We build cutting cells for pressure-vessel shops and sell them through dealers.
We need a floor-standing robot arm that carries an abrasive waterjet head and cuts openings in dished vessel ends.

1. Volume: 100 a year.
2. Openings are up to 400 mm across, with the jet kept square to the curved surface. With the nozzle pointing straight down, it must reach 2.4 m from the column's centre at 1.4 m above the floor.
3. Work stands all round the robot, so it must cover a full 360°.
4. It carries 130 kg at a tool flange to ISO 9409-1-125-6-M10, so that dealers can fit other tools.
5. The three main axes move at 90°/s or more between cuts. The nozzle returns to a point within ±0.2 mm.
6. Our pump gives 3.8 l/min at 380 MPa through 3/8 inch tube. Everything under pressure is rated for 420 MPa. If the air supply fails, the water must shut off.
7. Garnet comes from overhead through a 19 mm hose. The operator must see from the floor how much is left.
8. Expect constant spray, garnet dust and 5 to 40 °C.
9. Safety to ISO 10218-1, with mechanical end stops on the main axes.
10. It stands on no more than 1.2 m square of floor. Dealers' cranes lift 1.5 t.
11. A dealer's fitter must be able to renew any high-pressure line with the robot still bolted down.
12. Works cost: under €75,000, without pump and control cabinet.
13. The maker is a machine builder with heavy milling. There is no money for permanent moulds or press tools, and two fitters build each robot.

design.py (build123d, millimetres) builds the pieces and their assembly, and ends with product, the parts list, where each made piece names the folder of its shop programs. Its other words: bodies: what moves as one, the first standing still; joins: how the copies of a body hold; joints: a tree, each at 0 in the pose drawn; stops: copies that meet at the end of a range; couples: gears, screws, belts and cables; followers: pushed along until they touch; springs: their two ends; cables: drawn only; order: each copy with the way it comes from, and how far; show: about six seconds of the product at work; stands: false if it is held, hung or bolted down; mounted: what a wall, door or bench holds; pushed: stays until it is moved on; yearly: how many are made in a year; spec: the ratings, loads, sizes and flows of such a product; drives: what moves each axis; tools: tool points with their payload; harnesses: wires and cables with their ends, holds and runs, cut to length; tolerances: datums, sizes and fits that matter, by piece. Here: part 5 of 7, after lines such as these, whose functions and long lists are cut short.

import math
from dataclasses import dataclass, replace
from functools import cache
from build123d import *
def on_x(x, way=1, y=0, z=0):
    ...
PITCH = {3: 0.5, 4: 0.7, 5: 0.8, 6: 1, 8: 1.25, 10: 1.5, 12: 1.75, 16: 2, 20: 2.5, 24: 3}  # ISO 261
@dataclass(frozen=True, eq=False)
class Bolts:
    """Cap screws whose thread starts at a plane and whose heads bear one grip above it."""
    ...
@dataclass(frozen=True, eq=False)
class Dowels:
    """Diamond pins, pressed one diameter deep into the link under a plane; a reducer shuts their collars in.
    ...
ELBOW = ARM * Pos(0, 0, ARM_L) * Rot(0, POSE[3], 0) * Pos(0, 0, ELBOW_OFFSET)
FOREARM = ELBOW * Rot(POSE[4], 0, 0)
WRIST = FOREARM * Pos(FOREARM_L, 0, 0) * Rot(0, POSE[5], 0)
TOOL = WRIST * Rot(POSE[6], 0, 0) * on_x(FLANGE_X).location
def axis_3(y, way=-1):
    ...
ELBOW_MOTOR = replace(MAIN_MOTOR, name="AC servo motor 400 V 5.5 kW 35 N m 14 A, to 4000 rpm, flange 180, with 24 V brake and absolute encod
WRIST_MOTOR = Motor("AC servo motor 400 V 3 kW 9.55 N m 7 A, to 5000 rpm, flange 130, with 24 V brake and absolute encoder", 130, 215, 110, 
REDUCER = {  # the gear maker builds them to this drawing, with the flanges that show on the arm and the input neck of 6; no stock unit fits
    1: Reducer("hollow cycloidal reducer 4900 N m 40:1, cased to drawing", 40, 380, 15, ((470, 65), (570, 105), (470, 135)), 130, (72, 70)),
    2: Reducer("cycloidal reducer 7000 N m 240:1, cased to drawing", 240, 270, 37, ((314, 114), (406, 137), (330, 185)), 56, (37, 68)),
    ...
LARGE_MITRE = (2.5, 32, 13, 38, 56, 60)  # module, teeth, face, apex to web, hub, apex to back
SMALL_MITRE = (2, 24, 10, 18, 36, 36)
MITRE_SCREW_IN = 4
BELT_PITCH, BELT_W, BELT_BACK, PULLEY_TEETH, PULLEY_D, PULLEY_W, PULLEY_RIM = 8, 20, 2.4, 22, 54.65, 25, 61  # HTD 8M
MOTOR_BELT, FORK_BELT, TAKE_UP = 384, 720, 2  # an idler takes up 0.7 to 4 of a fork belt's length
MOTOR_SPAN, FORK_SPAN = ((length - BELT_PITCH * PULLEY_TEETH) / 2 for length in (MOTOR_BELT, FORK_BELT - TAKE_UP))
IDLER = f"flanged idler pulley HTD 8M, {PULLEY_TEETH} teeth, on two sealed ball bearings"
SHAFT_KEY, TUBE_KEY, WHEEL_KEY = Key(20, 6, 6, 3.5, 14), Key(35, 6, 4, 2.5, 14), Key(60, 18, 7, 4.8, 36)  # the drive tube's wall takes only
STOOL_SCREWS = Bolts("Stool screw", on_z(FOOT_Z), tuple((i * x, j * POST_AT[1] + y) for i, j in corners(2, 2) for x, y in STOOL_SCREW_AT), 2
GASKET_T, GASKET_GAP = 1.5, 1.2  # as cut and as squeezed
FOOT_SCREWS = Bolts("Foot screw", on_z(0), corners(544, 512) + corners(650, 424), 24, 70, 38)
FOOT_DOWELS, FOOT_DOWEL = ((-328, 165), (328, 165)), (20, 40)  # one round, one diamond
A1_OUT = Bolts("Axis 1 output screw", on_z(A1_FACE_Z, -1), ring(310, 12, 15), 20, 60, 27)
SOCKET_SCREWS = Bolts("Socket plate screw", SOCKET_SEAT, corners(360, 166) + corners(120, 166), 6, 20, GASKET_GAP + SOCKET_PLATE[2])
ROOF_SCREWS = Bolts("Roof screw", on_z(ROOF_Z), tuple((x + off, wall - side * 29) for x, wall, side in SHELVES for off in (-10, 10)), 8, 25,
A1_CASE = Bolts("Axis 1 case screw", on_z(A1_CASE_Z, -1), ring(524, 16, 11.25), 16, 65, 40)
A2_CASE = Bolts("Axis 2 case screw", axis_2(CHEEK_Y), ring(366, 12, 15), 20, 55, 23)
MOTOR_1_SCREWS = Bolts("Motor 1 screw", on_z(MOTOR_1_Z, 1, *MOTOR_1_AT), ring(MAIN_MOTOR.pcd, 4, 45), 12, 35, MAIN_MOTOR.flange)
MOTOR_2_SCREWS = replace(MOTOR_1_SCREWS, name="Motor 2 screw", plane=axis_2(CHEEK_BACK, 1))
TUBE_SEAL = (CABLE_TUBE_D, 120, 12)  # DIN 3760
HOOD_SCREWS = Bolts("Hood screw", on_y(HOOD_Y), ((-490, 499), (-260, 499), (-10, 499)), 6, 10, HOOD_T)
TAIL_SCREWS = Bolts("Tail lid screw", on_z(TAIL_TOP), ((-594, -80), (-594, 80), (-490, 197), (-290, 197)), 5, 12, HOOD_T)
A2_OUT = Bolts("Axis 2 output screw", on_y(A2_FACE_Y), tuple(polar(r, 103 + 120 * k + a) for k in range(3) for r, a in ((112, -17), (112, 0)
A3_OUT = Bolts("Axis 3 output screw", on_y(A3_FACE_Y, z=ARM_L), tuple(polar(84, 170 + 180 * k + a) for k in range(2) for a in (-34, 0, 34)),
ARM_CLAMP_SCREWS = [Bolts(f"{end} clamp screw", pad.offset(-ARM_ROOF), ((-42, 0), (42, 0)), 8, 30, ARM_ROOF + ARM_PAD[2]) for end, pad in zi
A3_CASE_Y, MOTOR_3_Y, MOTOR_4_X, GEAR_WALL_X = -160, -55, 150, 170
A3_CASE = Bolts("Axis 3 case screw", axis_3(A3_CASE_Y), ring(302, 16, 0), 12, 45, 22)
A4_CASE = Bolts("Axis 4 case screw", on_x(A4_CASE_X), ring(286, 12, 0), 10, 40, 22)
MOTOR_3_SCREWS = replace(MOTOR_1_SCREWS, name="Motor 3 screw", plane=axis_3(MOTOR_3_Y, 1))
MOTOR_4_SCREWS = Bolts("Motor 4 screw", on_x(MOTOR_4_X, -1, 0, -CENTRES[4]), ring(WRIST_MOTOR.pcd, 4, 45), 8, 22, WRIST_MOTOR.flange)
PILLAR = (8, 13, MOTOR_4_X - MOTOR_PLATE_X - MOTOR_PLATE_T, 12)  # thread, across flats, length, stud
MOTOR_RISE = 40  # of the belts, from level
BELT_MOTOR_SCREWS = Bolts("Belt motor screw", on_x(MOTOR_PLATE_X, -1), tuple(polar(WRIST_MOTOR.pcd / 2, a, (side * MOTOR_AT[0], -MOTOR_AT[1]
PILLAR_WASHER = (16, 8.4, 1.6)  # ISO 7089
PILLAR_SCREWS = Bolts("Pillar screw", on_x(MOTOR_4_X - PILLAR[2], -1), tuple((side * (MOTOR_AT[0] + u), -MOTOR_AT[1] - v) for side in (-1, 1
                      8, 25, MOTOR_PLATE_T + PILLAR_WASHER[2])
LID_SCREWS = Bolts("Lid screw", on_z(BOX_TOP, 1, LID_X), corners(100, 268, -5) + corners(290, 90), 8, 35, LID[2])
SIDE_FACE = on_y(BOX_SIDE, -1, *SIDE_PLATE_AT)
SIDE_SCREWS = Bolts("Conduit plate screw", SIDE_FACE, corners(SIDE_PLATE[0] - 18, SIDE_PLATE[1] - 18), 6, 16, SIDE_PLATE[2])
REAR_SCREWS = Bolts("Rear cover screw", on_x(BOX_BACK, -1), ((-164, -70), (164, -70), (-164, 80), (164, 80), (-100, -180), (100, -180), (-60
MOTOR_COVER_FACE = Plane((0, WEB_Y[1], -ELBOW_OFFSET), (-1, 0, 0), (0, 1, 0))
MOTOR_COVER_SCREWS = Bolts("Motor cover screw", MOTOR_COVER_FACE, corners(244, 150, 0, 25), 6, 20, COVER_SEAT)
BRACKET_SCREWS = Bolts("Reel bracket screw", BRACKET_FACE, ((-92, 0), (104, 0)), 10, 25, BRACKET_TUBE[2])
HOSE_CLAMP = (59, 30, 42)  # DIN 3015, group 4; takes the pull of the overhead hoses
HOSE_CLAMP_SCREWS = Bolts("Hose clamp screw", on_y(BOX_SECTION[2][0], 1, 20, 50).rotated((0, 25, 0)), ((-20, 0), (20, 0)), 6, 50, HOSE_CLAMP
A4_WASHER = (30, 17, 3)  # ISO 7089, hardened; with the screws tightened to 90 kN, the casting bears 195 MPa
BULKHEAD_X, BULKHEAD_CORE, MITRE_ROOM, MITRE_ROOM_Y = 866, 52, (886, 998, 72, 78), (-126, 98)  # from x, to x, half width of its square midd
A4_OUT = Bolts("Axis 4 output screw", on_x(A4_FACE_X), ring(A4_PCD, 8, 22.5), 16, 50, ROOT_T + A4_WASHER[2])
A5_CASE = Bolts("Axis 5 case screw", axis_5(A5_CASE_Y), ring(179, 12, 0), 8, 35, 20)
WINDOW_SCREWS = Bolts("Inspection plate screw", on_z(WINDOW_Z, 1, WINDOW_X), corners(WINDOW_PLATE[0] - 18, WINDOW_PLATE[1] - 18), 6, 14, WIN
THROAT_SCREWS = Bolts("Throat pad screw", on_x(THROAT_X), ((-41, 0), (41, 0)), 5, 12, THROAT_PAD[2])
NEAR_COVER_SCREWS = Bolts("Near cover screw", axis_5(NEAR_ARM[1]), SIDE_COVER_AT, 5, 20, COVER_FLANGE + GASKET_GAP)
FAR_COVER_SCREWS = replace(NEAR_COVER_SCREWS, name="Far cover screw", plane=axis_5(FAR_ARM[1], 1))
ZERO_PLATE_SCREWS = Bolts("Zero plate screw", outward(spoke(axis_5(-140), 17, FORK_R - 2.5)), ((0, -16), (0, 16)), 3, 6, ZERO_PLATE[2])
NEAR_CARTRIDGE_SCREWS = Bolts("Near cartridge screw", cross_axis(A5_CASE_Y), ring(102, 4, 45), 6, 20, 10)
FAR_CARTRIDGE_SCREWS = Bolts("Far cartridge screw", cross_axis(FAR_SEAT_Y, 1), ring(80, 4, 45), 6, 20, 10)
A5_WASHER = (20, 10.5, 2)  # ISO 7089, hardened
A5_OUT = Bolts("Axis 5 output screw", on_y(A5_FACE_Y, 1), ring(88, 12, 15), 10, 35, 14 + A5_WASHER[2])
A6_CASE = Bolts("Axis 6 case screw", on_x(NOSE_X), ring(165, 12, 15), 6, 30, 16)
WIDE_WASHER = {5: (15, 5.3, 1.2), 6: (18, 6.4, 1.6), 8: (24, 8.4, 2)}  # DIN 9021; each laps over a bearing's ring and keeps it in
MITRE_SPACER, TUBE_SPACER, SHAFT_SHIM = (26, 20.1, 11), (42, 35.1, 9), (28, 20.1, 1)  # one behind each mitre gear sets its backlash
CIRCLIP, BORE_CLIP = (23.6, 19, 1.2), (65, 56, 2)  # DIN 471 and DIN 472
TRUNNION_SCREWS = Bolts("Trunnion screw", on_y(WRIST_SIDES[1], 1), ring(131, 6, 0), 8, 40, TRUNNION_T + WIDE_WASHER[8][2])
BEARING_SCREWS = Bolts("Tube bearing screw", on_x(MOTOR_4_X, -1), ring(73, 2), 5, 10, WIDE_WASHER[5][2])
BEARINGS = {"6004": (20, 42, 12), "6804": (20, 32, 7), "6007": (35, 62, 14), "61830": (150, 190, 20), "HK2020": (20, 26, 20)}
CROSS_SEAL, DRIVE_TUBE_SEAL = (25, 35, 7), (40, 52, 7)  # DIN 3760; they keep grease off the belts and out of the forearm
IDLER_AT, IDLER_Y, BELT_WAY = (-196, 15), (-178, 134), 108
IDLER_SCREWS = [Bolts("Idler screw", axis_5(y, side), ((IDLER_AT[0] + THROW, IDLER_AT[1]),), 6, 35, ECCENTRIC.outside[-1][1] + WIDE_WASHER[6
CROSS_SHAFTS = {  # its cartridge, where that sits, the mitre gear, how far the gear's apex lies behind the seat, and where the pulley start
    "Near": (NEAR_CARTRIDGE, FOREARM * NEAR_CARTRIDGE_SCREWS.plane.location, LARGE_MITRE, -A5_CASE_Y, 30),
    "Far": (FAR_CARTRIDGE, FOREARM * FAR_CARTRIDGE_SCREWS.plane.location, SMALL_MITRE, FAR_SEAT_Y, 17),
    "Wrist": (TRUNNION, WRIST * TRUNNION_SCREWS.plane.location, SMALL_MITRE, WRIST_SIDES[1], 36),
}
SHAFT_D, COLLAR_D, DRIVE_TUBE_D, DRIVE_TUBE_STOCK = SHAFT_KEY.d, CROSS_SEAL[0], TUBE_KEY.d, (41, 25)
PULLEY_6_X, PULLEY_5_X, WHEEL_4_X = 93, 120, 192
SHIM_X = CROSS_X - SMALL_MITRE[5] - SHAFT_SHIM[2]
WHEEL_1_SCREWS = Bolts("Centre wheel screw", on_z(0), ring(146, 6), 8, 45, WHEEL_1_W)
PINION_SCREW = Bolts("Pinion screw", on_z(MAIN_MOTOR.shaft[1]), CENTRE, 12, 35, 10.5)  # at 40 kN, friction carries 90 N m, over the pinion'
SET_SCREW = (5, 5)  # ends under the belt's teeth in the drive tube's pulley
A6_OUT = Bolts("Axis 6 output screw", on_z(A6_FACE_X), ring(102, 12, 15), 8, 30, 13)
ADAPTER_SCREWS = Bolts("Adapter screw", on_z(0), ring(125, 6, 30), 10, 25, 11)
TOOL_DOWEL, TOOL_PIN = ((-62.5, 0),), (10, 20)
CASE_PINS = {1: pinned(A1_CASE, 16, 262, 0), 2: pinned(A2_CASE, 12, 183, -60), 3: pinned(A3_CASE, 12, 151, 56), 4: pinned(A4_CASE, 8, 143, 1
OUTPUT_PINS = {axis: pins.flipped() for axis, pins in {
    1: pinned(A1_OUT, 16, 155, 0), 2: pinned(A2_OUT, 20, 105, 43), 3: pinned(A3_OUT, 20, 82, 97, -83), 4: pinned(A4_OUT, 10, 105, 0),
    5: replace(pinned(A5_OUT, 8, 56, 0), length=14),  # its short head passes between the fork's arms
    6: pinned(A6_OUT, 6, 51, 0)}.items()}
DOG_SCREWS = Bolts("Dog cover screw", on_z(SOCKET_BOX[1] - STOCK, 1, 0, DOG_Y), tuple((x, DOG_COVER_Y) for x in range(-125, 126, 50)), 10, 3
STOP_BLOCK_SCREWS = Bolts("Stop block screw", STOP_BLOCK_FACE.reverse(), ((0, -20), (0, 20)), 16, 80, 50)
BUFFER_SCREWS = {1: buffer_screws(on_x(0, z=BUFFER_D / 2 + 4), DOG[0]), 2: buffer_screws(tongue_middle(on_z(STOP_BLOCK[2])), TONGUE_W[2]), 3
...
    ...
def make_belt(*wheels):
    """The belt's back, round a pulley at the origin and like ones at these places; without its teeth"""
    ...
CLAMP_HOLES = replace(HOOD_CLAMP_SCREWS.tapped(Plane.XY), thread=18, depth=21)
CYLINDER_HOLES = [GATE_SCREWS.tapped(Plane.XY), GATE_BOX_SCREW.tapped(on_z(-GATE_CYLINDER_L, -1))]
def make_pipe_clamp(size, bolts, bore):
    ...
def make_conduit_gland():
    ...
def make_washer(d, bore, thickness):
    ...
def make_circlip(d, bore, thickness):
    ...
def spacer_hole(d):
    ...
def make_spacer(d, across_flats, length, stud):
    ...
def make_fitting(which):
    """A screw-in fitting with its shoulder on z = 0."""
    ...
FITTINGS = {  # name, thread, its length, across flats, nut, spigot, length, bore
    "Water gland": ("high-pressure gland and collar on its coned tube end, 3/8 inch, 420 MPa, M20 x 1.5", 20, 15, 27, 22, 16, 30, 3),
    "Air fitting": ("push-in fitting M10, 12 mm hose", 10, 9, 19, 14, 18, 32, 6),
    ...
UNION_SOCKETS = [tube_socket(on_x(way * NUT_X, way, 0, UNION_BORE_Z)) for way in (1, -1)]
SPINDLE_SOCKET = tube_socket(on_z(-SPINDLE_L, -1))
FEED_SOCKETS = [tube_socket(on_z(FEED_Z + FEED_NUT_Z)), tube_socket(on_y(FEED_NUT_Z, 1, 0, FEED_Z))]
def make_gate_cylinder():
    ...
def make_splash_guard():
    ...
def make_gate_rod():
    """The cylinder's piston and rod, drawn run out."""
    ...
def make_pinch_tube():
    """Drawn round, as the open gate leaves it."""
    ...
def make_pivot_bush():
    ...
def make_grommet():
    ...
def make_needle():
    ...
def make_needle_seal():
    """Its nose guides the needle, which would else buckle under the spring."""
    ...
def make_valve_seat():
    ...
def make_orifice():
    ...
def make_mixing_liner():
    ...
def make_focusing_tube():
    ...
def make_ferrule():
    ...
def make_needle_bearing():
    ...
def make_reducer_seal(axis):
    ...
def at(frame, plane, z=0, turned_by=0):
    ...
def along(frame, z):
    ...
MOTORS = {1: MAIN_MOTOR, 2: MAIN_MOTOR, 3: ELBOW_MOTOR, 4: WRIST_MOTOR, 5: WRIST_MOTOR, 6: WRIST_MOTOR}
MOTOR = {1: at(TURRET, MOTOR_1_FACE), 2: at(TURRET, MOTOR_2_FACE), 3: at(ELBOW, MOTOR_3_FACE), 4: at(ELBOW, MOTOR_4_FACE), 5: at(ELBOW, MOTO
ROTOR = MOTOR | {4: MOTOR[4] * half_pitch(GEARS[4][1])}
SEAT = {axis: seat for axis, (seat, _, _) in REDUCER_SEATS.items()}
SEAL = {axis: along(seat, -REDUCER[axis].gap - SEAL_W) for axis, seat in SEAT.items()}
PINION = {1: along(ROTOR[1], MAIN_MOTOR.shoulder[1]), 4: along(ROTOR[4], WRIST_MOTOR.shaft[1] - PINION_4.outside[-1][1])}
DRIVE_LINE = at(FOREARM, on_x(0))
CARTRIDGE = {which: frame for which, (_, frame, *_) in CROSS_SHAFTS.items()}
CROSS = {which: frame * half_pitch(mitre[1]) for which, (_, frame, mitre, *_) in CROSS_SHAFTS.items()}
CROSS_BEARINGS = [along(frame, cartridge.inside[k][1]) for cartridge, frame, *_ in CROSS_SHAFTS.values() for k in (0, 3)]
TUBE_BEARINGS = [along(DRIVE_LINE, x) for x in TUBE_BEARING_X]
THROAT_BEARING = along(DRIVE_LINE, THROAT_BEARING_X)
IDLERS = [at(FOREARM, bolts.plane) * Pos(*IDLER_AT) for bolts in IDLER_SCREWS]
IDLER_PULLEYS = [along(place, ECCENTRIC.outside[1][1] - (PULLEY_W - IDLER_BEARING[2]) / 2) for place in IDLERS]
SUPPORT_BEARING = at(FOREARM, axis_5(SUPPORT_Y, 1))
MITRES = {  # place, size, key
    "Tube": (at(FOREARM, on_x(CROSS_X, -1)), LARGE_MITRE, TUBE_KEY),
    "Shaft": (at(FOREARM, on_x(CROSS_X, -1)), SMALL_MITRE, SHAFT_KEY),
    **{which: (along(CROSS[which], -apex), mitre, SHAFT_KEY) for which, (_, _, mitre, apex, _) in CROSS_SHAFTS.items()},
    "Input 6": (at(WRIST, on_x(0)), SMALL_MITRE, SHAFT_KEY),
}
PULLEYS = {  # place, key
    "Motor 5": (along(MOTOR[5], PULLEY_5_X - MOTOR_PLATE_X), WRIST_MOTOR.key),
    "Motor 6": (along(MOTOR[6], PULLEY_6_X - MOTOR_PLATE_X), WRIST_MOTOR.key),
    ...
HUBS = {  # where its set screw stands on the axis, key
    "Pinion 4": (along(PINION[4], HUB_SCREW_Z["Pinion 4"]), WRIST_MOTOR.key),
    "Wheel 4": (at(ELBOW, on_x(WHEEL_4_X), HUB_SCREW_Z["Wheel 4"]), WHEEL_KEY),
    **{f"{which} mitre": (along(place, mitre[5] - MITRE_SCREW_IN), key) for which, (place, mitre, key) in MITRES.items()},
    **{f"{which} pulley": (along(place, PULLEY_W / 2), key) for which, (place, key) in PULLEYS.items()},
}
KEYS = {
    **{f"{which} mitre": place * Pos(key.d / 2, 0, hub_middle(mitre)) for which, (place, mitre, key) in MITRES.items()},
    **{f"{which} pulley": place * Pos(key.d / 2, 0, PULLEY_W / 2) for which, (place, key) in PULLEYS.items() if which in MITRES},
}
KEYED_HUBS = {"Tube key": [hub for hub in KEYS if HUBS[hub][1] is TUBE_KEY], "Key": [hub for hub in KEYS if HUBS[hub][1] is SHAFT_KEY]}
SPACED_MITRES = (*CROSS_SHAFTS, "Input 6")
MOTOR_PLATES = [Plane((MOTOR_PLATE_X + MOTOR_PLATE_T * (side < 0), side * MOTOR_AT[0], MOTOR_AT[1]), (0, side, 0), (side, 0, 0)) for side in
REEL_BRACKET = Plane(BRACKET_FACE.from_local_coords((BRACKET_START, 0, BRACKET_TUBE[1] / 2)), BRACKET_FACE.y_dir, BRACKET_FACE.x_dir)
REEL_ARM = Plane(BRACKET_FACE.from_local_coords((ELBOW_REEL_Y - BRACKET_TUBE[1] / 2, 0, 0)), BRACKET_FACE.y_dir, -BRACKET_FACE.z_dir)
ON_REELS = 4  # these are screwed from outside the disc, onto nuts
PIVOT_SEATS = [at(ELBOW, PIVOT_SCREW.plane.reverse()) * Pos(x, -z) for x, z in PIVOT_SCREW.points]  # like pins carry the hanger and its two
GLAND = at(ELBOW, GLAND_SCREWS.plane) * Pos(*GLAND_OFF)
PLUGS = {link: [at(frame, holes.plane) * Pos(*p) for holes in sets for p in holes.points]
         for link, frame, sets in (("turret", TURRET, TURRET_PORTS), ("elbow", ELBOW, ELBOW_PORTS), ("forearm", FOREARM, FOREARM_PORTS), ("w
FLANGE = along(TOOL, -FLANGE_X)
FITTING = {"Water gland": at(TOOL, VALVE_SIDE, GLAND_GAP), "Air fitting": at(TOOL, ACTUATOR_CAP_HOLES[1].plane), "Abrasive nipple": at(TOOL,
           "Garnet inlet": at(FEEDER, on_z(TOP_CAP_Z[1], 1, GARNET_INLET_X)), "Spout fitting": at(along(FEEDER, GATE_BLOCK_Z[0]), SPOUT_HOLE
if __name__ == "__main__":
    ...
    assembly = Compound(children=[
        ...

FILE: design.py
        MOTOR[3] * make_brake(ELBOW_MOTOR),  # Elbow motor brake-1
        MOTOR[3] * make_encoder(ELBOW_MOTOR),  # Elbow motor encoder-1
        *MOTOR_3_SCREWS.screws(ELBOW),  # Motor 3 screw
        at(ELBOW, MOTOR_COVER_FACE) * make_motor_cover(),  # Motor cover-1
        *MOTOR_COVER_SCREWS.screws(ELBOW),  # Motor cover screw
        *[MOTOR[axis] * make_stator(WRIST_MOTOR) for axis in (4, 5, 6)],  # Wrist motor stator
        *[ROTOR[axis] * make_rotor(WRIST_MOTOR) for axis in (4, 5, 6)],  # Wrist motor rotor
        *[MOTOR[axis] * make_brake(WRIST_MOTOR) for axis in (4, 5, 6)],  # Wrist motor brake
        *[MOTOR[axis] * make_encoder(WRIST_MOTOR) for axis in (4, 5, 6)],  # Wrist motor encoder
        *MOTOR_4_SCREWS.screws(ELBOW),  # Motor 4 screw
        *[at(ELBOW, plane) * make_motor_plate() for plane in MOTOR_PLATES],  # Motor plate
        *BELT_MOTOR_SCREWS.screws(ELBOW),  # Belt motor screw
        *[at(ELBOW, PILLAR_SCREWS.plane) * Pos(*p) * make_spacer(*PILLAR) for p in PILLAR_SCREWS.points],  # Pillar
        *[place * make_washer(*PILLAR_WASHER) for place in PILLAR_SCREWS.under_heads(ELBOW, PILLAR_WASHER)],  # Pillar washer
        *PILLAR_SCREWS.screws(ELBOW),  # Pillar screw
        *[PULLEYS[which][0] * make_pulley(WRIST_MOTOR.key) for which in ("Motor 5", "Motor 6")],  # Motor pulley
        *[at(ELBOW, on_x(x), turned_by=a) * make_belt((MOTOR_SPAN, 0)) for x, a in ((PULLEY_5_X, 180 - MOTOR_RISE), (PULLEY_6_X, MOTOR_RISE))],  # Motor belt
        at(ELBOW, REAR_SCREWS.plane) * make_rear_cover(),  # Rear cover-1
        *REAR_SCREWS.screws(ELBOW),  # Rear cover screw
        at(ELBOW, LID_SCREWS.plane) * make_elbow_lid(),  # Elbow lid-1
        *LID_SCREWS.screws(ELBOW),  # Lid screw
        at(ELBOW, SIDE_FACE) * make_conduit_plate(),  # Conduit plate-1
        *SIDE_SCREWS.screws(ELBOW),  # Conduit plate screw
        GLAND * make_conduit_gland(),  # Conduit gland-1
        *GLAND_SCREWS.screws(ELBOW),  # Gland screw
        at(ELBOW, REEL_BRACKET) * make_reel_bracket(),  # Reel bracket-1

        *BRACKET_SCREWS.screws(ELBOW),  # Reel bracket screw
        at(ELBOW, REEL_ARM) * make_reel_arm(),  # Reel arm-1
        at(ELBOW, axis_3(ELBOW_REEL_Y, 1)) * make_elbow_reel_ring(),  # Elbow reel ring-1
        at(ELBOW, axis_3(ELBOW_REEL_Y + REEL_T, 1)) * make_elbow_reel_hub(),  # Elbow reel hub-1
        at(ELBOW, axis_3(ELBOW_REEL_Y + REEL_T + REEL_GAP, 1)) * make_elbow_reel_disc(),  # Elbow reel disc-1
        at(ELBOW, SUPPORT_SCREWS.plane) * make_tube_support(),  # Tube support-1
        *SUPPORT_SCREWS.screws(ELBOW),  # Tube support screw
        at(ELBOW, HOSE_CLAMP_SCREWS.plane) * make_pipe_clamp(HOSE_CLAMP, HOSE_CLAMP_SCREWS, SUPPLY_HOSE_D),  # Hose clamp-1
        *HOSE_CLAMP_SCREWS.screws(ELBOW),  # Hose clamp screw

        SEAT[4] * make_reducer_case(4),  # Reducer 4 case-1
        SEAT[4] * make_reducer_carrier(4),  # Reducer 4 carrier-1
        SEAT[4] * make_reducer_input(4),  # Reducer 4 input-1
        *[along(SEAT[4], z) * make_main_bearing(4) for z in races(REDUCER[4])],  # Reducer 4 bearing
        SEAL[4] * make_reducer_seal(4),  # Reducer 4 seal-1
        *A4_CASE.screws(ELBOW),  # Axis 4 case screw
        *CASE_PINS[4].pins(ELBOW),  # Axis 4 case dowel
        at(ELBOW, on_x(WHEEL_4_X)) * make_wheel_4(),  # Wheel 4-1
        PINION[4] * make_pinion_4(),  # Pinion 4-1
        FOREARM * make_forearm(),  # Forearm-1
        *[place * make_washer(*A4_WASHER) for place in A4_OUT.under_heads(FOREARM, A4_WASHER)],  # Axis 4 output washer
        *A4_OUT.screws(FOREARM),  # Axis 4 output screw
        *OUTPUT_PINS[4].pins(FOREARM),  # Axis 4 output dowel
        at(FOREARM, WINDOW_SCREWS.plane) * make_inspection_gasket(),  # Inspection gasket-1
        at(FOREARM, WINDOW_SCREWS.plane, GASKET_GAP) * make_inspection_plate(),  # Inspection plate-1
        *WINDOW_SCREWS.screws(FOREARM),  # Inspection plate screw
        at(FOREARM, THROAT_SCREWS.plane) * make_throat_pad(),  # Throat pad-1
        *THROAT_SCREWS.screws(FOREARM),  # Throat pad screw
        at(FOREARM, ZERO_PLATE_SCREWS.plane) * make_zero_plate(),  # Zero plate-1
        *ZERO_PLATE_SCREWS.screws(FOREARM),  # Zero plate screw
        *[at(FOREARM, bolts.plane) * make_cover_gasket() for bolts in (NEAR_COVER_SCREWS, FAR_COVER_SCREWS)],  # Cover gasket
        at(FOREARM, NEAR_COVER_SCREWS.plane, GASKET_GAP) * make_near_cover(),  # Near cover-1
        *NEAR_COVER_SCREWS.screws(FOREARM),  # Near cover screw
        at(FOREARM, FAR_COVER_SCREWS.plane, GASKET_GAP) * make_far_cover(),  # Far cover-1
        *FAR_COVER_SCREWS.screws(FOREARM),  # Far cover screw
        DRIVE_LINE * make_drive_tube(),  # Drive tube-1
        along(SEAT[4], -DRIVE_TUBE_SEAL[2]) * make_lip_seal(*DRIVE_TUBE_SEAL),  # Drive tube seal-1
        DRIVE_LINE * make_drive_shaft(),  # Drive shaft-1
        *[place * make_inner_ring("6007") for place in TUBE_BEARINGS],  # Tube bearing inner ring
        *[place * make_outer_ring("6007") for place in TUBE_BEARINGS],  # Tube bearing outer ring
        *[place * make_washer(*WIDE_WASHER[5]) for place in BEARING_SCREWS.under_heads(ELBOW)],  # Tube bearing washer
        *BEARING_SCREWS.screws(ELBOW),  # Tube bearing screw
        *[along(DRIVE_LINE, x) * make_needle_bearing() for x in (MOTOR_4_X, BULKHEAD_X)],  # Needle bearing
        *[along(DRIVE_LINE, x) * make_circlip(*CIRCLIP) for x in CIRCLIPS_X],  # Circlip
        along(DRIVE_LINE, BORE_CLIP_X) * make_circlip(*BORE_CLIP),  # Bore circlip-1
        along(DRIVE_LINE, BORE_CLIP_X) * make_washer(*TUBE_SPACER),  # Tube mitre spacer-1
        along(DRIVE_LINE, SHIM_X) * make_washer(*SHAFT_SHIM),  # Shaft mitre shim-1
        DRIVE_LINE * make_throat_carrier(),  # Throat carrier-1
        THROAT_BEARING * make_inner_ring("6804"),  # Throat bearing inner ring-1
        THROAT_BEARING * make_outer_ring("6804"),  # Throat bearing outer ring-1
        CARTRIDGE["Near"] * make_near_cartridge(),  # Near cartridge-1
        *NEAR_CARTRIDGE_SCREWS.screws(FOREARM),  # Near cartridge screw
        CROSS["Near"] * make_near_cross_shaft(),  # Near cross shaft-1
        CARTRIDGE["Far"] * make_far_cartridge(),  # Far cartridge-1
        *FAR_CARTRIDGE_SCREWS.screws(FOREARM),  # Far cartridge screw
        CROSS["Far"] * make_far_cross_shaft(),  # Far cross shaft-1
        *[place * make_inner_ring("6004") for place in CROSS_BEARINGS],  # Cross bearing inner ring
        *[place * make_outer_ring("6004") for place in CROSS_BEARINGS],  # Cross bearing outer ring
        *[along(place, BEARINGS["6004"][2] + 3) * make_lip_seal(*CROSS_SEAL) for place in CROSS_BEARINGS[::2]],  # Cross shaft seal
        MITRES["Tube"][0] * make_mitre_gear(LARGE_MITRE, TUBE_KEY),  # Tube mitre gear-1
        MITRES["Near"][0] * make_mitre_gear(LARGE_MITRE, SHAFT_KEY),  # Large mitre gear-1
        *[MITRES[which][0] * make_mitre_gear(SMALL_MITRE, SHAFT_KEY) for which in ("Shaft", "Far", "Wrist", "Input 6")],  # Small mitre gear
        PULLEYS["Tube"][0] * make_pulley(TUBE_KEY),  # Tube pulley-1
        *[PULLEYS[which][0] * make_pulley(SHAFT_KEY) for which in ("Shaft", "Near", "Far", "Wrist", "Input 5")],  # Pulley
        *[place * make_belt((FORK_SPAN, 0), (FORK_SPAN + IDLER_AT[0], IDLER_AT[1])) for place in (along(CARTRIDGE[which], CROSS_SHAFTS[which][4]) for which in ("Near", "Far"))],  # Fork belt
        *[place * make_eccentric() for place in IDLERS],  # Eccentric
        *[place * make_idler_inner_ring() for place in IDLER_PULLEYS],  # Idler inner ring
        *[place * make_idler_pulley() for place in IDLER_PULLEYS],  # Idler pulley
        *[place * make_washer(*WIDE_WASHER[6]) for bolts in IDLER_SCREWS for place in bolts.under_heads(FOREARM)],  # Idler washer
        *[screw for bolts in IDLER_SCREWS for screw in bolts.screws(FOREARM)],  # Idler screw
        *[along(MITRES[which][0], MITRES[which][1][5]) * make_washer(*MITRE_SPACER) for which in SPACED_MITRES],  # Mitre spacer
        *[KEYS[hub] * make_key(TUBE_KEY) for hub in KEYED_HUBS["Tube key"]],  # Tube key
        *[KEYS[hub] * make_key(SHAFT_KEY) for hub in KEYED_HUBS["Key"]],  # Key
        *[at(place, on_x(key.top + SET_SCREW[1])) * make_set_screw(*SET_SCREW) for place, key in HUBS.values()],  # Set screw

        *[place * make_set_screw(*PLUG) for places in PLUGS.values() for place in places],  # Grease plug
        SEAT[5] * make_reducer_case(5),  # Reducer 5 case-1
        SEAT[5] * make_reducer_carrier(5),  # Reducer 5 carrier-1
        SEAT[5] * make_reducer_input(5),  # Reducer 5 input-1
        *[along(SEAT[5], z) * make_main_bearing(5) for z in races(REDUCER[5])],  # Reducer 5 bearing
        SEAL[5] * make_reducer_seal(5),  # Reducer 5 seal-1
        *REDUCER_5_PLUGS.screws(SEAT[5]),  # Reducer 5 plug screw
        *A5_CASE.screws(FOREARM),  # Axis 5 case screw
        *CASE_PINS[5].pins(FOREARM),  # Axis 5 case dowel
        WRIST * make_wrist_body(),  # Wrist body-1
        *[place * make_washer(*A5_WASHER) for place in A5_OUT.under_heads(WRIST, A5_WASHER)],  # Axis 5 output washer
        *A5_OUT.screws(WRIST),  # Axis 5 output screw
        *OUTPUT_PINS[5].pins(WRIST),  # Axis 5 output dowel
        CARTRIDGE["Wrist"] * make_trunnion(),  # Trunnion-1
        *[place * make_washer(*WIDE_WASHER[8]) for place in TRUNNION_SCREWS.under_heads(WRIST)],  # Trunnion washer
        *TRUNNION_SCREWS.screws(WRIST),  # Trunnion screw
        CROSS["Wrist"] * make_wrist_cross_shaft(),  # Wrist cross shaft-1
        SUPPORT_BEARING * make_inner_ring("61830"),  # Support bearing inner ring-1
        SUPPORT_BEARING * make_outer_ring("61830"),  # Support bearing outer ring-1
        SEAT[6] * make_reducer_case(6),  # Reducer 6 case-1
        SEAT[6] * make_reducer_carrier(6),  # Reducer 6 carrier-1
        SEAT[6] * make_reducer_input(6),  # Reducer 6 input-1
        *[along(SEAT[6], z) * make_main_bearing(6) for z in races(REDUCER[6])],  # Reducer 6 bearing
        SEAL[6] * make_reducer_seal(6),  # Reducer 6 seal-1
        *A6_CASE.screws(WRIST),  # Axis 6 case screw
        *CASE_PINS[6].pins(WRIST),  # Axis 6 case dowel
        FLANGE * make_tool_flange(),  # Tool flange-1
        *A6_OUT.screws(FLANGE),  # Axis 6 output screw
        *OUTPUT_PINS[6].pins(FLANGE),  # Axis 6 output dowel

        TOOL * Pos(*TOOL_DOWEL[0], -TOOL_PIN[1] / 2) * make_dowel(*TOOL_PIN),  # Tool dowel-1
        TOOL * make_adapter(),  # Adapter-1
        *ADAPTER_SCREWS.screws(TOOL),  # Adapter screw
        TOOL * make_head_bar(),  # Head bar-1
        *BAR_SCREWS.screws(TOOL),  # Bar screw
        TOOL * make_valve_block(),  # Valve block-1
        *VALVE_SCREWS.screws(TOOL),  # Valve block screw
        TOOL * make_actuator_body(),  # Actuator body-1
        TOOL * make_actuator_cap(),  # Actuator cap-1
        *ACTUATOR_SCREWS.screws(TOOL),  # Actuator screw
        TOOL * make_piston(),  # Piston-1
        *[along(TOOL, (start + end) / 2) * make_o_ring(*STEM_RING) for _, start, end in PISTON.grooves[::2]],  # Stem O-ring
        along(TOOL, sum(PISTON.grooves[1][1:]) / 2) * make_o_ring(*PISTON_RING),  # Piston O-ring-1
        along(TOOL, SPRING_Z) * make_valve_spring(),  # Valve spring-1
        TOOL * make_needle(),  # Needle-1
        TOOL * make_needle_seal(),  # Needle seal-1
        TOOL * make_valve_seat(),  # Valve seat-1
        TOOL * make_nozzle_tube(),  # Nozzle tube-1
        TOOL * make_orifice(),  # Orifice-1
        TOOL * make_mixing_body(),  # Mixing body-1
        TOOL * make_mixing_liner(),  # Mixing liner-1
        TOOL * make_focusing_tube(),  # Focusing tube-1
        TOOL * make_ferrule(),  # Ferrule-1
        TOOL * make_nozzle_nut(),  # Nozzle nut-1
        TOOL * make_splash_guard(),  # Splash guard-1
        FITTING["Water gland"] * make_fitting("Water gland"),  # Water gland-1
        FITTING["Air fitting"] * make_fitting("Air fitting"),  # Air fitting-1
        FITTING["Abrasive nipple"] * make_fitting("Abrasive nipple"),  # Abrasive nipple-1

        ELBOW * make_boom(),  # Boom-1
        *BOOM_SCREWS.screws(ELBOW),  # Boom screw
        FEEDER * make_hanger(),  # Hanger-1
        PIVOT_SEATS[0] * make_pivot_bush(),  # Pivot bush-1
        *[place * make_pivot_pin() for place in PIVOT_SEATS],  # Pivot pin
        *PIVOT_SCREW.screws(ELBOW),  # Pivot screw
        *[place * make_washer(*SWING_RING) for place in PIVOT_SEATS[1:]],  # Feeder buffer
        FEEDER * make_top_cap(),  # Top cap-1
        *HANGER_SCREWS.screws(FEEDER),  # Hanger screw
        FITTING["Garnet inlet"] * make_fitting("Garnet inlet"),  # Garnet inlet-1
        along(FEEDER, BOTTOM_CAP_Z[1] - CAP_RECESS + HOPPER_GAP) * make_hopper(),  # Hopper-1
        *[along(FEEDER, z) * make_washer(*HOPPER_GASKET) for z in (BOTTOM_CAP_Z[1] - CAP_RECESS, TOP_CAP_Z[0] + CAP_RECESS - HOPPER_GASKET[2])],  # Hopper gasket
        *[FEEDER * Pos(*p, BOTTOM_CAP_Z[1]) * make_tie_rod() for p in TOP_ROD_SCREWS.points],  # Tie rod
        *TOP_ROD_SCREWS.screws(FEEDER),  # Top rod screw
        FEEDER * make_bottom_cap(),  # Bottom cap-1
        along(FEEDER, BOTTOM_CAP_Z[1] - CAP_RECESS) * make_funnel(),  # Funnel-1
        *BOTTOM_ROD_SCREWS.screws(FEEDER),  # Bottom rod screw
        FEEDER * make_gate_block(),  # Gate block-1
        *GATE_BLOCK_SCREWS.screws(FEEDER),  # Gate block screw
        along(FEEDER, GATE_BLOCK_Z[0]) * make_spout(),  # Spout-1
        FITTING["Spout fitting"] * make_fitting("Spout fitting"),  # Spout fitting-1
        along(FEEDER, PINCH_TUBE_Z) * make_pinch_tube(),  # Pinch tube-1
        along(FEEDER, PINCH_TUBE_Z - METERING_T) * make_washer(INSERT_D, METERING_D, METERING_T),  # Metering disc-1
        at(FEEDER, GATE_FACE) * make_gate_plunger(),  # Gate plunger-1
        at(FEEDER, GATE_FACE) * make_gate_cylinder(),  # Gate cylinder-1
        at(FEEDER, GATE_FACE) * make_gate_rod(),  # Gate rod-1
        *GATE_SCREWS.screws(FEEDER),  # Gate cylinder screw
        at(FEEDER, GATE_FACE) * make_gate_box_back(),  # Gate box back-1
        at(FEEDER, GATE_FACE) * Pos(*GATE_HOSE_AT) * make_grommet(),  # Grommet-1
        at(FEEDER, GATE_FACE, -GATE_BOX[2]) * make_gate_box(),  # Gate box-1
        at(FEEDER, GATE_FACE, -GATE_BOX[2]) * make_gate_box_pillar(),  # Gate box pillar-1
        at(FEEDER, GATE_FACE, -GATE_BOX[2] - GATE_BOX[1]) * make_gate_box_end(),  # Gate box end-1
        *GATE_BOX_SCREW.screws(FEEDER),  # Gate box screw
    ])


# ---------------------------------------------------------------- pieces

RED, BLACK, GREY, DARK_GREY = "#cf4631 paint", "#1d1e21 paint", "#8b8c88 paint", "#3b3e46 paint"
IRON, CAST_ALLOY, ALLOY, STEEL, STAINLESS = "ductile iron", "aluminium A356", "aluminium 6061-T6", "mild steel S235", "stainless steel 304"  # the foundry heat-treats A356 to T6
GEAR_STEEL, SHAFT_STEEL, HARD_SHAFT, WET_STEEL = "case-hardening steel 16MnCr5", "steel C45", "hardened shaft steel", "stainless steel 316"
SHEET_ALLOY, PRESSURE_STEEL, RUBBER, OIL_RUBBER, ACETAL = "aluminium 5052-H32", "stainless steel 17-4PH", "rubber EPDM", "rubber NBR", "acetal (POM)"
TOUGH_STEEL = "alloy steel 42CrMo4"  # its bar comes quenched and tempered
MADE = {
    (STEEL, DARK_GREY): ("Floor plate", "Plinth front", "Plinth side", "Plinth lid", "Plinth pad", "Stool foot", "Stool post", "Long rail", "Short rail", "Stool plate"),
    (IRON, BLACK): ("Base",),
    (IRON, RED): ("Turret", "Lower arm"),
    (CAST_ALLOY, RED): ("Elbow housing", "Forearm", "Wrist body", "Rear cover", "Motor cover", "Near cover", "Far cover"),
    (STEEL, BLACK): ("Socket plate", "Tail lid", "Hood side", "Hood roof", "Hood back", "Conduit plate"),
    (ALLOY, "black anodised aluminium"): ("Elbow lid", "Tube support", "Actuator body", "Actuator cap"),
    (STEEL, GREY): ("Inspection plate",),
    (STEEL, RED): ("Throat pad",),
    (STEEL, "zinc steel"): ("Motor plate", "Dog cover"),
    (SHAFT_STEEL, "zinc steel"): ("Stop dog",),
    (SHAFT_STEEL, "chrome"): ("Cable tube",),
    (GEAR_STEEL, "steel"): ("Pinion 1", "Wheel 1", "Pinion 4", "Wheel 4"),
    (SHAFT_STEEL, "steel"): ("Drive tube", "Near cross shaft", "Far cross shaft", "Wrist cross shaft", "Eccentric", "Pinion cap"),
    (SHAFT_STEEL, RED): ("Stop block",),
    (TOUGH_STEEL, RED): ("Stop pin",),
    (STAINLESS, RED): ("Buffer", "Elbow buffer"),
    (ALLOY, RED): ("Throat carrier",),
    (SHAFT_STEEL, "blackened steel"): ("Tool flange",),
    (ALLOY, "aluminium"): ("Near cartridge", "Far cartridge", "Trunnion", "Gate box pillar", "Adapter", "Head bar", "Piston", "Hanger", "Top cap", "Bottom cap", "Gate block", "Spout"),
    (STAINLESS, "stainless steel"): (
        "Motor guard", "Shoulder reel ring", "Shoulder reel hub", "Shoulder reel disc", "Elbow reel ring", "Elbow reel hub", "Elbow reel disc", "Reel bracket", "Reel arm",
        "Base floor", "Pipe guard", "Guard head", "Feed lug", "Dog buffer", "Zero plate", "Inlet bar", "Pivot pin", "Gate plunger", "Tie rod", "Gate box", "Gate box back", "Gate box end", "Valve spring"),
    (SHEET_ALLOY, "aluminium"): ("Boom", "Well roof"),
    (PRESSURE_STEEL, "stainless steel"): ("Valve block", "Nozzle tube"),
    (WET_STEEL, "stainless steel"): ("Mixing body", "Nozzle nut"),
    (RUBBER, "black rubber"): ("Cover gasket", "Socket gasket"),
    (OIL_RUBBER, "black rubber"): ("Inspection gasket",),  # holds the mitre gears' grease
    (ACETAL, "black plastic"): ("Cable bush", "Guard sleeve"),
    (HARD_SHAFT, "steel"): ("Drive shaft",),
    ("acrylic", "clear"): ("Hopper", "Funnel"),
    ("FR4", "green plastic"): ("Encoder board",),
}
MOTOR_SHARES = {"stator": 0.6, "rotor": 0.2, "brake": 0.17, "encoder": 0.03}  # of its mass
MOTOR_NAMES = {1: ("Main motor", 1), 2: ("Main motor", 2), 3: ("Elbow motor", 1), 4: ("Wrist motor", 1), 5: ("Wrist motor", 2), 6: ("Wrist motor", 3)}
PAINTED_SCREWS = (A2_CASE, A2_OUT, A3_CASE, A3_OUT, A4_CASE, A4_OUT, STOP_BLOCK_SCREWS, *ARM_CLAMP_SCREWS, THROAT_SCREWS, NEAR_COVER_SCREWS, FAR_COVER_SCREWS, REAR_SCREWS, MOTOR_COVER_SCREWS)
BLACK_SCREWS = (
    STOOL_SCREWS, A1_OUT, A1_CASE, WHEEL_1_SCREWS, MOTOR_1_SCREWS, MOTOR_2_SCREWS, MOTOR_3_SCREWS, MOTOR_4_SCREWS, BELT_MOTOR_SCREWS, PILLAR_SCREWS,
    NEAR_CARTRIDGE_SCREWS, FAR_CARTRIDGE_SCREWS, A5_CASE, A5_OUT, TRUNNION_SCREWS, A6_CASE, A6_OUT, BEARING_SCREWS, IDLER_SCREWS[0], REDUCER_5_PLUGS, PINION_SCREW)

BRIGHT_SCREWS = (
    SOCKET_SCREWS, POWER_SOCKET_SCREWS, SIGNAL_SOCKET_SCREWS, EARTH_SCREWS, BOARD_SCREWS, *ENTRY_SCREWS.values(), TAIL_SCREWS, HOOD_SCREWS, HOOD_CLAMP_SCREWS, GUARD_SCREWS[0],
    INLET_SCREWS, UNION_SCREWS, LID_SCREWS, SIDE_SCREWS, GLAND_SCREWS, BRACKET_SCREWS, SUPPORT_SCREWS, WINDOW_SCREWS, ADAPTER_SCREWS, BAR_SCREWS, VALVE_SCREWS, ACTUATOR_SCREWS,
    BOOM_SCREWS, PIVOT_SCREW, HANGER_SCREWS, TOP_ROD_SCREWS, BOTTOM_ROD_SCREWS, GATE_BLOCK_SCREWS, GATE_SCREWS, GATE_BOX_SCREW,
    BASE_EARTH_SCREW, DOG_SCREWS, ROOF_SCREWS, HOSE_CLAMP_SCREWS, TUBE_CLAMP_SCREWS, BASE_FLOOR_SCREWS, FEED_SCREWS, BUFFER_SCREWS[1][0], ZERO_PLATE_SCREWS)
HIGH_TENSILE = (STOP_BLOCK_SCREWS, PINION_SCREW, *(bolts for _, *faces in REDUCER_SEATS.values() for _, bolts in faces))


def tapped(*drillings):
    return [thread for hole in drillings for thread in hole.threads()]


def threaded(*threads):
    return [{"male": True, "d": d, "pitch": pitch, "from": [0, 0, start], "to": [0, 0, end]} for d, pitch, start, end in threads]


def left_hand(threads):
    return [thread | {"left": True} for thread in threads]


def bought(name, material, grams, finish=None, threads=()):
    return {"bought": name, "material": material, "grams": round(grams, 1), "finish": finish or material, **({"threads": threads} if threads else {})}


def spacer(size, material, grams):
    d, across_flats, length, stud = size
    return bought(f"hexagon spacer M{d} x {length:g}, {across_flats:g} across flats, male and female", material, grams, threads=tapped(spacer_hole(d)) + threaded((d, PITCH[d], -length, -length - stud)))


def lip_seal(size, grams):
    return bought("rotary shaft seal DIN 3760 %d x %d x %d" % size, "rubber NBR", grams, "black rubber")


def mitre_gear(mitre, bore, grams):
    return bought(f"hardened mitre gear, module {mitre[0]}, {mitre[1]} teeth, keyed bore {bore}", "steel", grams, threads=tapped(hub_screw_hole(mitre[5] - MITRE_SCREW_IN, mitre[4], bore)))


def pulley(bore, grams):
    return bought(f"timing pulley HTD 8M, {PULLEY_TEETH} teeth, keyed bore {bore}", "steel", grams, threads=tapped(hub_screw_hole(PULLEY_W / 2, PULLEY_D + 1, bore)))


PIECES = {name: {"folder": name.lower().replace(" ", "_"), "material": material, "finish": finish} for (material, finish), names in MADE.items() for name in names}
for name, planned in {
    "Valve block": tapped(*VALVE_BODY[3][:2]), "Actuator body": threaded(*ACTUATOR.threads), "Nozzle tube": threaded(*NOZZLE_TUBE.threads), "Nozzle nut": tapped(*NOZZLE_NUT_HOLES),
    "Mixing body": tapped(MIXING_BODY_HOLES[0]) + threaded(*MIXING_BODY.threads), "Gate block": tapped(GATE_BODY[3][2]), "Spout": threaded(*SPOUT.threads),
}.items():
    PIECES[name]["threads"] = planned
PIECES |= {bolts.name: {"bought": f"ISO4762 M{bolts.d}x{bolts.length}" + " 12.9" * (bolts in HIGH_TENSILE), "finish": finish}
           for finish, sets in ((RED, PAINTED_SCREWS), ("blackened steel", BLACK_SCREWS), ("stainless steel", BRIGHT_SCREWS)) for bolts in sets}
PIECES |= {pins.name: bought(f"diamond locating pin {pins.d} x {pins.length} with collar, hardened", "steel", round(0.0053 * pins.d ** 2 * pins.length)) for pins in (*CASE_PINS.values(), *OUTPUT_PINS.values())}
PIECES |= {f"{MOTOR_NAMES[axis][0]} {part}": bought(motor.name, "steel", 1000 * motor.kg * share, "steel" if part == "rotor" else BLACK)
           for axis, motor in MOTORS.items() for part, share in MOTOR_SHARES.items()}
for axis, reducer in REDUCER.items():
    PIECES[f"Reducer {axis} case"] = bought(reducer.name, "steel", 1000 * reducer.kg[0], RED if axis in (2, 3, 4) else "dark grey steel")
    PIECES[f"Reducer {axis} carrier"] = bought(reducer.name, "steel", 1000 * reducer.kg[1], threads=tapped(*reducer_holes(axis)[1]))
    for part, material, finish in (("input", "steel", "steel"), ("bearing", "steel", "steel"), ("seal", "rubber NBR", "black rubber")):
        PIECES[f"Reducer {axis} {part}"] = {"bought": reducer.name, "material": material, "finish": finish}
PIECES["Reducer 1 input"]["threads"] = tapped(CENTRE_GEAR_HOLES)
PIECES["Main motor rotor"]["threads"] = tapped(PINION_SCREW.tapped())
PIECES["Reducer 5 case"]["threads"] = tapped(REDUCER_5_PORTS)
PIECES |= {which: bought(name, "stainless steel", 0.005 * nut * flats ** 2 + 10, threads=threaded((d, FINE if d == 20 else PITCH[d], 0, -depth))) for which, (name, d, depth, flats, nut, *_) in FITTINGS.items()}
PIECES |= {
    "Foot screw": bought("socket cap screw M24 x 70, class 12.9", "steel", 380, "blackened steel", threaded((FOOT_SCREWS.d, PITCH[24], 0, -FOOT_SCREWS.length))),
    "Set screw": {"bought": "ISO4026 M%dx%d" % SET_SCREW},
    "Guard head screw": {"bought": "ISO4026 M%dx%d" % SET_SCREW, "finish": "stainless steel"},
    "Grease plug": {"bought": "ISO4026 M%dx%d" % PLUG},
    "Foot dowel": {"bought": "ISO2338 %dx%d" % FOOT_DOWEL},
    "Foot diamond pin": bought("diamond locating pin %d x %d, hardened" % FOOT_DOWEL, "steel", 85),
    "Tool dowel": {"bought": "ISO2338 %dx%d" % TOOL_PIN},
    "Key": bought(f"parallel key DIN 6885 {SHAFT_KEY.w} x {SHAFT_KEY.h} x {SHAFT_KEY.length}", "steel", 3.6),
    "Tube key": bought(f"parallel key DIN 6885 {TUBE_KEY.w} x {TUBE_KEY.h} x {TUBE_KEY.length}", "steel", 2.4),
    "Cross bearing inner ring": {"bought": "BEARING 6004"},
    "Cross bearing outer ring": {"bought": "BEARING 6004"},
    "Throat bearing inner ring": {"bought": "BEARING 6804"},
    "Throat bearing outer ring": {"bought": "BEARING 6804"},
    "Idler inner ring": bought(IDLER, "steel", 18),
    "Idler pulley": bought(IDLER, "steel", 250),
    "Tube bearing washer": bought("washer DIN 9021 5.3", "steel", 1.4),
    "Pillar washer": bought("hardened washer ISO 7089 8.4", "steel", 1.8),
    "Pillar": spacer(PILLAR, "steel", 68),
    "Axis 4 output washer": bought("hardened washer ISO 7089 17", "steel", 11.3, RED),
    "Axis 5 output washer": bought("hardened washer ISO 7089 10.5", "steel", 3.6),
    "Idler washer": bought("washer DIN 9021 6.4", "steel", 2.8),
    "Trunnion washer": bought("washer DIN 9021 8.4", "steel", 6.2),
    "Mitre spacer": bought("ground spacer 20 x 26 x 11, picked in steps of 0.1 to set the backlash", "steel", 18),
    "Tube mitre spacer": bought("ground spacer 35 x 42 x 9, picked in steps of 0.1 to set the backlash", "steel", 30),
    "Shaft mitre shim": bought("shim ring DIN 988 20 x 28 x 1, picked in steps of 0.1 to set the backlash", "steel", 2.4),
    "Bore circlip": bought("circlip DIN 472 62 x 2", "spring steel", 11) | {"flexible": True},
    "Pivot bush": bought("flanged polymer plain bearing 20 x 23 x 21.5", "PA6-GF30", 4, "black plastic"),
    "Feeder buffer": bought("rubber buffer ring %g x %g x %g, 60 Shore A" % SWING_RING, "rubber CR", 45, "black rubber"),
    "Pinch tube": bought(f"pinch-valve tube {GARNET_BORE} x {PINCH_TUBE_D}, natural rubber", "rubber NR", 12, "black rubber") | {"tube": PINCH_TUBE_D},
    "Metering disc": bought(f"abrasive metering disc, bore {METERING_D}", "tungsten carbide", 22, "dark grey steel"),
    "Circlip": bought("circlip DIN 471 20 x 1.2", "spring steel", 1.3) | {"flexible": True},
    "Hopper gasket": bought("flat gasket 130 x 140 x 2", "rubber EPDM", 5, "black rubber"),
    "Tube bearing inner ring": bought("sealed ball bearing 6007-2RS", "steel", 55),
    "Tube bearing outer ring": bought("sealed ball bearing 6007-2RS", "steel", 100),
    "Support bearing inner ring": bought("sealed stainless ball bearing 61830-2RS", "stainless steel", 450),
    "Support bearing outer ring": bought("sealed stainless ball bearing 61830-2RS", "stainless steel", 700),  # the spray reaches its inner face
    "Needle bearing": bought("sealed drawn-cup needle bearing HK2020-2RS, greased for life", "steel", 20),  # keeps the mitre gears' grease out of the drive tube
    "Tube mitre gear": mitre_gear(LARGE_MITRE, DRIVE_TUBE_D, 480),
    "Large mitre gear": mitre_gear(LARGE_MITRE, SHAFT_D, 590),
    "Small mitre gear": mitre_gear(SMALL_MITRE, SHAFT_D, 130),
    "Motor pulley": pulley(WRIST_MOTOR.shaft[0], 340),
    "Tube pulley": pulley(DRIVE_TUBE_D, 230),
    "Pulley": pulley(SHAFT_D, 350),
    "Motor belt": bought(f"timing belt HTD {MOTOR_BELT}-8M-{BELT_W}", "rubber CR", 45, "black rubber"),
    "Fork belt": bought(f"timing belt HTD {FORK_BELT}-8M-{BELT_W}", "rubber CR", 85, "black rubber"),
    "Cable tube seal": lip_seal(TUBE_SEAL, 60),
    "Drive tube seal": lip_seal(DRIVE_TUBE_SEAL, 10),
    "Cross shaft seal": lip_seal(CROSS_SEAL, 5),
    "Shoulder power socket": bought("heavy-duty bulkhead socket, size 10 B, three crimp modules: 2 x 4 poles 690 V 40 A for 6 mm2, 6 poles 16 A", "aluminium", 220, GREY),
    "Arm power socket": bought("heavy-duty bulkhead socket, size 16 B, high-density crimp insert: 32 poles 500 V 16 A for 4 mm2", "aluminium", 260, GREY),
    "Base cable entry": bought("split cable entry frame, size 24 B, IP65, with gasket and five grommets", "PA6", 110, "black plastic"),
    "Roof cable entry": bought("split cable entry frame, size 10 B, IP65, with gasket and four grommets", "PA6", 75, "black plastic"),
    "Signal socket": bought("M23 flange socket, 19 contacts, 63 V 7 A", "brass", 70, "nickel"),
    "Guard spacer": bought("spacer washer 12 x 6.4 x 3", "stainless steel", 2),
    "Earth lock washer": bought("toothed lock washer DIN 6797 A5.3", "stainless steel", 0.3),
    "Board spacer": spacer(BOARD_SPACER, "brass", 2),
    "Conduit clamp": bought("two-piece clamp for corrugated conduit NW 40, with M8 inserts", "PA6", 150, "black plastic", tapped(CLAMP_HOLES)),
    "Conduit gland": bought("flanged gland for corrugated conduit NW 40", "PA6", 90, "black plastic"),
    "Hose clamp": bought(f"two-piece pipe clamp DIN 3015, {SUPPLY_HOSE_D} mm", "PA6", 55, "black plastic"),
    "Tube clamp": bought(f"two-piece pipe clamp DIN 3015, {PRESSURE_TUBE_D} mm", "aluminium", 62),
    "Tube clamp nut": {"bought": f"ISO4032 M{CLAMP_NUT[0]}", "finish": "stainless steel"},
    "Standpipe": bought(f"high-pressure nipple 3/8 x 1/8 inch x {STANDPIPE_L:.0f}, cold-drawn 316, autofrettaged, 420 MPa, both ends coned and threaded left-hand", "stainless steel", 325,
                        threads=left_hand(threaded(*((*TUBE_THREAD[:2], end + side * 3.5, end + side * 22) for end, side in ((0, 1), (STANDPIPE_L, -1)))))),
    "Feed elbow": bought("high-pressure elbow with glands and collars, 3/8 inch, 420 MPa", "stainless steel", 510, threads=left_hand(tapped(*FEED_SOCKETS)) + tapped(FEED_SCREWS.tapped())),
    "Union": bought("high-pressure bulkhead union with anti-vibration collet glands, 3/8 inch, 420 MPa", "stainless steel", 1000, threads=left_hand(tapped(*UNION_SOCKETS))),
    "Swivel body": bought(WATER_SWIVEL, "stainless steel", 930),
    "Swivel spindle": bought(WATER_SWIVEL, "stainless steel", 180, threads=left_hand(tapped(SPINDLE_SOCKET))),
    "Tube coupling": bought("high-pressure straight coupling with anti-vibration collet glands, 3/8 inch, 420 MPa", "stainless steel", 380),
    "Stem O-ring": {"bought": "ORING %gx%g" % STEM_RING},
    "Piston O-ring": {"bought": "ORING %gx%g" % PISTON_RING},
    "Needle": bought("waterjet on/off valve needle, hardened, 2 mm, with M4 head", "stainless steel", 3, threads=threaded(NEEDLE_THREAD)),
    "Needle seal": bought("waterjet on/off valve seal cartridge with needle guide, hardened, 420 MPa", "stainless steel", 30),
    "Valve seat": bought("waterjet on/off valve seat, 420 MPa", "stainless steel", 14),
    "Orifice": bought(f"sapphire orifice {ORIFICE_D} mm in its mount", "stainless steel", 14),
    "Mixing liner": bought(f"carbide mixing chamber insert {FOCUS_D} x {LINER_BORE} x {FOCUS_Z[0] - LINER_Z}", "tungsten carbide", 24, "dark grey steel"),
    "Focusing tube": bought("carbide focusing tube 9.45 x 1.0 x 101.6", "tungsten carbide", 105, "dark grey steel"),
    "Ferrule": bought("press-on locating ring for a 9.45 mm focusing tube", "brass", 16),
    "Splash guard": bought("push-on splash guard for a 9.45 mm focusing tube", "rubber", 70, "#8d8578 rubber"),
    "Grommet": bought("grommet 8 x 11 x 2", "rubber EPDM", 1, "black rubber"),
    "Gate cylinder": bought(GATE_CYLINDER, "aluminium", 520, threads=tapped(*CYLINDER_HOLES)),
    "Gate rod": bought(GATE_CYLINDER, "stainless steel", 110),
}


# ---------------------------------------------------------------- copies, bodies and joints

def copy(name, *numbers):
    return [f"{name}-{k}" for k in numbers or (1,)]


def first(name, count):
    return copy(name, *range(1, count + 1))


def copies(*items):
    """Takes the name of a single piece, a set of screws or dowels, or a list of copies."""
    return [c for item in items for c in (first(item.name, len(item.points)) if isinstance(item, (Bolts, Dowels)) else copy(item) if isinstance(item, str) else item)]


def motor(axis, *parts):
    name, k = MOTOR_NAMES[axis]
    return [f"{name} {part}-{k}" for part in parts or MOTOR_SHARES]


def motor_case(*axes):
    return [c for axis in axes for c in motor(axis, "stator", "brake", "encoder")]


def reducer_case(axis):
    return copies(f"Reducer {axis} case", first(f"Reducer {axis} bearing", 2), f"Reducer {axis} seal")


def whole_reducer(axis):
    return copies(reducer_case(axis), f"Reducer {axis} carrier", f"Reducer {axis} input")


def set_screw(*hubs):
    return copy("Set screw", *(list(HUBS).index(hub) + 1 for hub in hubs))


def key(*hubs):
    return [f"{name}-{k}" for name, keyed_hubs in KEYED_HUBS.items() for k, hub in enumerate(keyed_hubs, 1) if hub in hubs]


def plugs(link):
    links = [name for name, places in PLUGS.items() for _ in places]
    return copy("Grease plug", *(k for k, name in enumerate(links, 1) if name == link))


def tube_clamps(*numbers):
    return [c for k in numbers for c in copy("Tube clamp", k) + copy("Tube clamp screw", 2 * k - 1, 2 * k) + copy("Tube clamp nut", 2 * k - 1, 2 * k) * (k <= ON_REELS)]


def bearing(name, k=1):
    return copy(f"{name} bearing inner ring", k) + copy(f"{name} bearing outer ring", k)


SHAFTS = {  # shaft, mitre gear, pulley, inner rings
    "Tube": ("Drive tube-1", "Tube mitre gear-1", "Tube pulley-1", *first("Tube bearing inner ring", 2)),
    "Shaft": ("Drive shaft-1", "Small mitre gear-1", "Pulley-1", "Throat bearing inner ring-1"),
    "Near": ("Near cross shaft-1", "Large mitre gear-1", "Pulley-2", *copy("Cross bearing inner ring", 1, 2)),
    "Far": ("Far cross shaft-1", "Small mitre gear-2", "Pulley-3", *copy("Cross bearing inner ring", 3, 4)),
    "Wrist": ("Wrist cross shaft-1", "Small mitre gear-3", "Pulley-4", *copy("Cross bearing inner ring", 5, 6)),
}
HOUSINGS = {"Near": "Near cartridge-1", "Far": "Far cartridge-1", "Wrist": "Trunnion-1"}


def mitre_spacer(which):
    return [f"Mitre spacer-{k}" for k, name in enumerate(SPACED_MITRES, 1) if name == which]


def shaft_set(which):
    hubs = (f"{which} mitre", f"{which} pulley")
    return [*SHAFTS[which], *key(*hubs), *set_screw(*hubs), *mitre_spacer(which)]


BODIES = {
    "base": copies("Floor plate", "Base"),
    "turret": copies(
        "Turret", plugs("turret"), reducer_case(1), A1_CASE, "Cable tube seal", "Stop pin", motor_case(1, 2), MOTOR_1_SCREWS, MOTOR_2_SCREWS, "Roof cable entry", ENTRY_SCREWS["Roof"], "Tail lid", TAIL_SCREWS,
        "Hood side", "Hood roof", "Hood back", HOOD_SCREWS, "Conduit clamp", HOOD_CLAMP_SCREWS, "Motor guard", first("Guard spacer", 3), first("Guard screw", 3), "Shoulder reel ring", "Shoulder reel hub",
        "Shoulder reel disc", "Inlet bar", INLET_SCREWS, "Union", UNION_SCREWS, reducer_case(2), A2_CASE, CASE_PINS[1], CASE_PINS[2],
        "Well roof", ROOF_SCREWS, "Swivel body", copy("Union screw", 5, 6), tube_clamps(1, 2, 5)),
    "stop dog": copies("Stop dog", first("Dog buffer", 2), first("Buffer screw", 2)),
    "lower arm": copies("Lower arm", "Reducer 2 carrier", A2_OUT, "Reducer 3 carrier", A3_OUT, copy("Conduit clamp", 2, 3), *ARM_CLAMP_SCREWS,
                        OUTPUT_PINS[2], OUTPUT_PINS[3], "Stop block", STOP_BLOCK_SCREWS, first("Buffer", 2), first("Elbow buffer", 2), copy("Buffer screw", 3, 4, 5, 6),
                        "Tube coupling"),  # hangs on its two steel tubes, and only follows the arm
    "elbow": copies(
        "Elbow housing", plugs("elbow"), reducer_case(3), A3_CASE, reducer_case(4), A4_CASE, motor_case(3, 4, 5, 6), MOTOR_3_SCREWS, MOTOR_4_SCREWS, BELT_MOTOR_SCREWS, first("Motor plate", 2), first("Pillar", 6),
        first("Pillar washer", 6), PILLAR_SCREWS, first("Motor belt", 2), "Tube bearing outer ring", first("Tube bearing washer", 2), BEARING_SCREWS,
        "Motor cover", MOTOR_COVER_SCREWS, "Rear cover", REAR_SCREWS, "Elbow lid", LID_SCREWS, "Conduit plate", SIDE_SCREWS,
        "Conduit gland", GLAND_SCREWS, "Reel bracket", BRACKET_SCREWS, "Reel arm", "Elbow reel ring", "Elbow reel hub", "Elbow reel disc", copy("Union", 2), copy("Union screw", 3, 4),
        "Tube support", SUPPORT_SCREWS, "Boom", BOOM_SCREWS, first("Pivot pin", 3), PIVOT_SCREW, first("Feeder buffer", 2), "Hose clamp", HOSE_CLAMP_SCREWS, CASE_PINS[3], CASE_PINS[4],
        tube_clamps(3, 4, 6)),
    "feeder": copies(
        "Hanger", "Pivot bush", "Top cap", HANGER_SCREWS, "Garnet inlet", "Hopper", first("Hopper gasket", 2), "Funnel", first("Tie rod", 4), TOP_ROD_SCREWS, "Bottom cap", BOTTOM_ROD_SCREWS,
        "Gate block", GATE_BLOCK_SCREWS, "Pinch tube", "Metering disc", "Spout", "Spout fitting", "Gate cylinder", GATE_SCREWS, "Gate box back", "Grommet", "Gate box", "Gate box pillar",
        "Gate box end", GATE_BOX_SCREW),
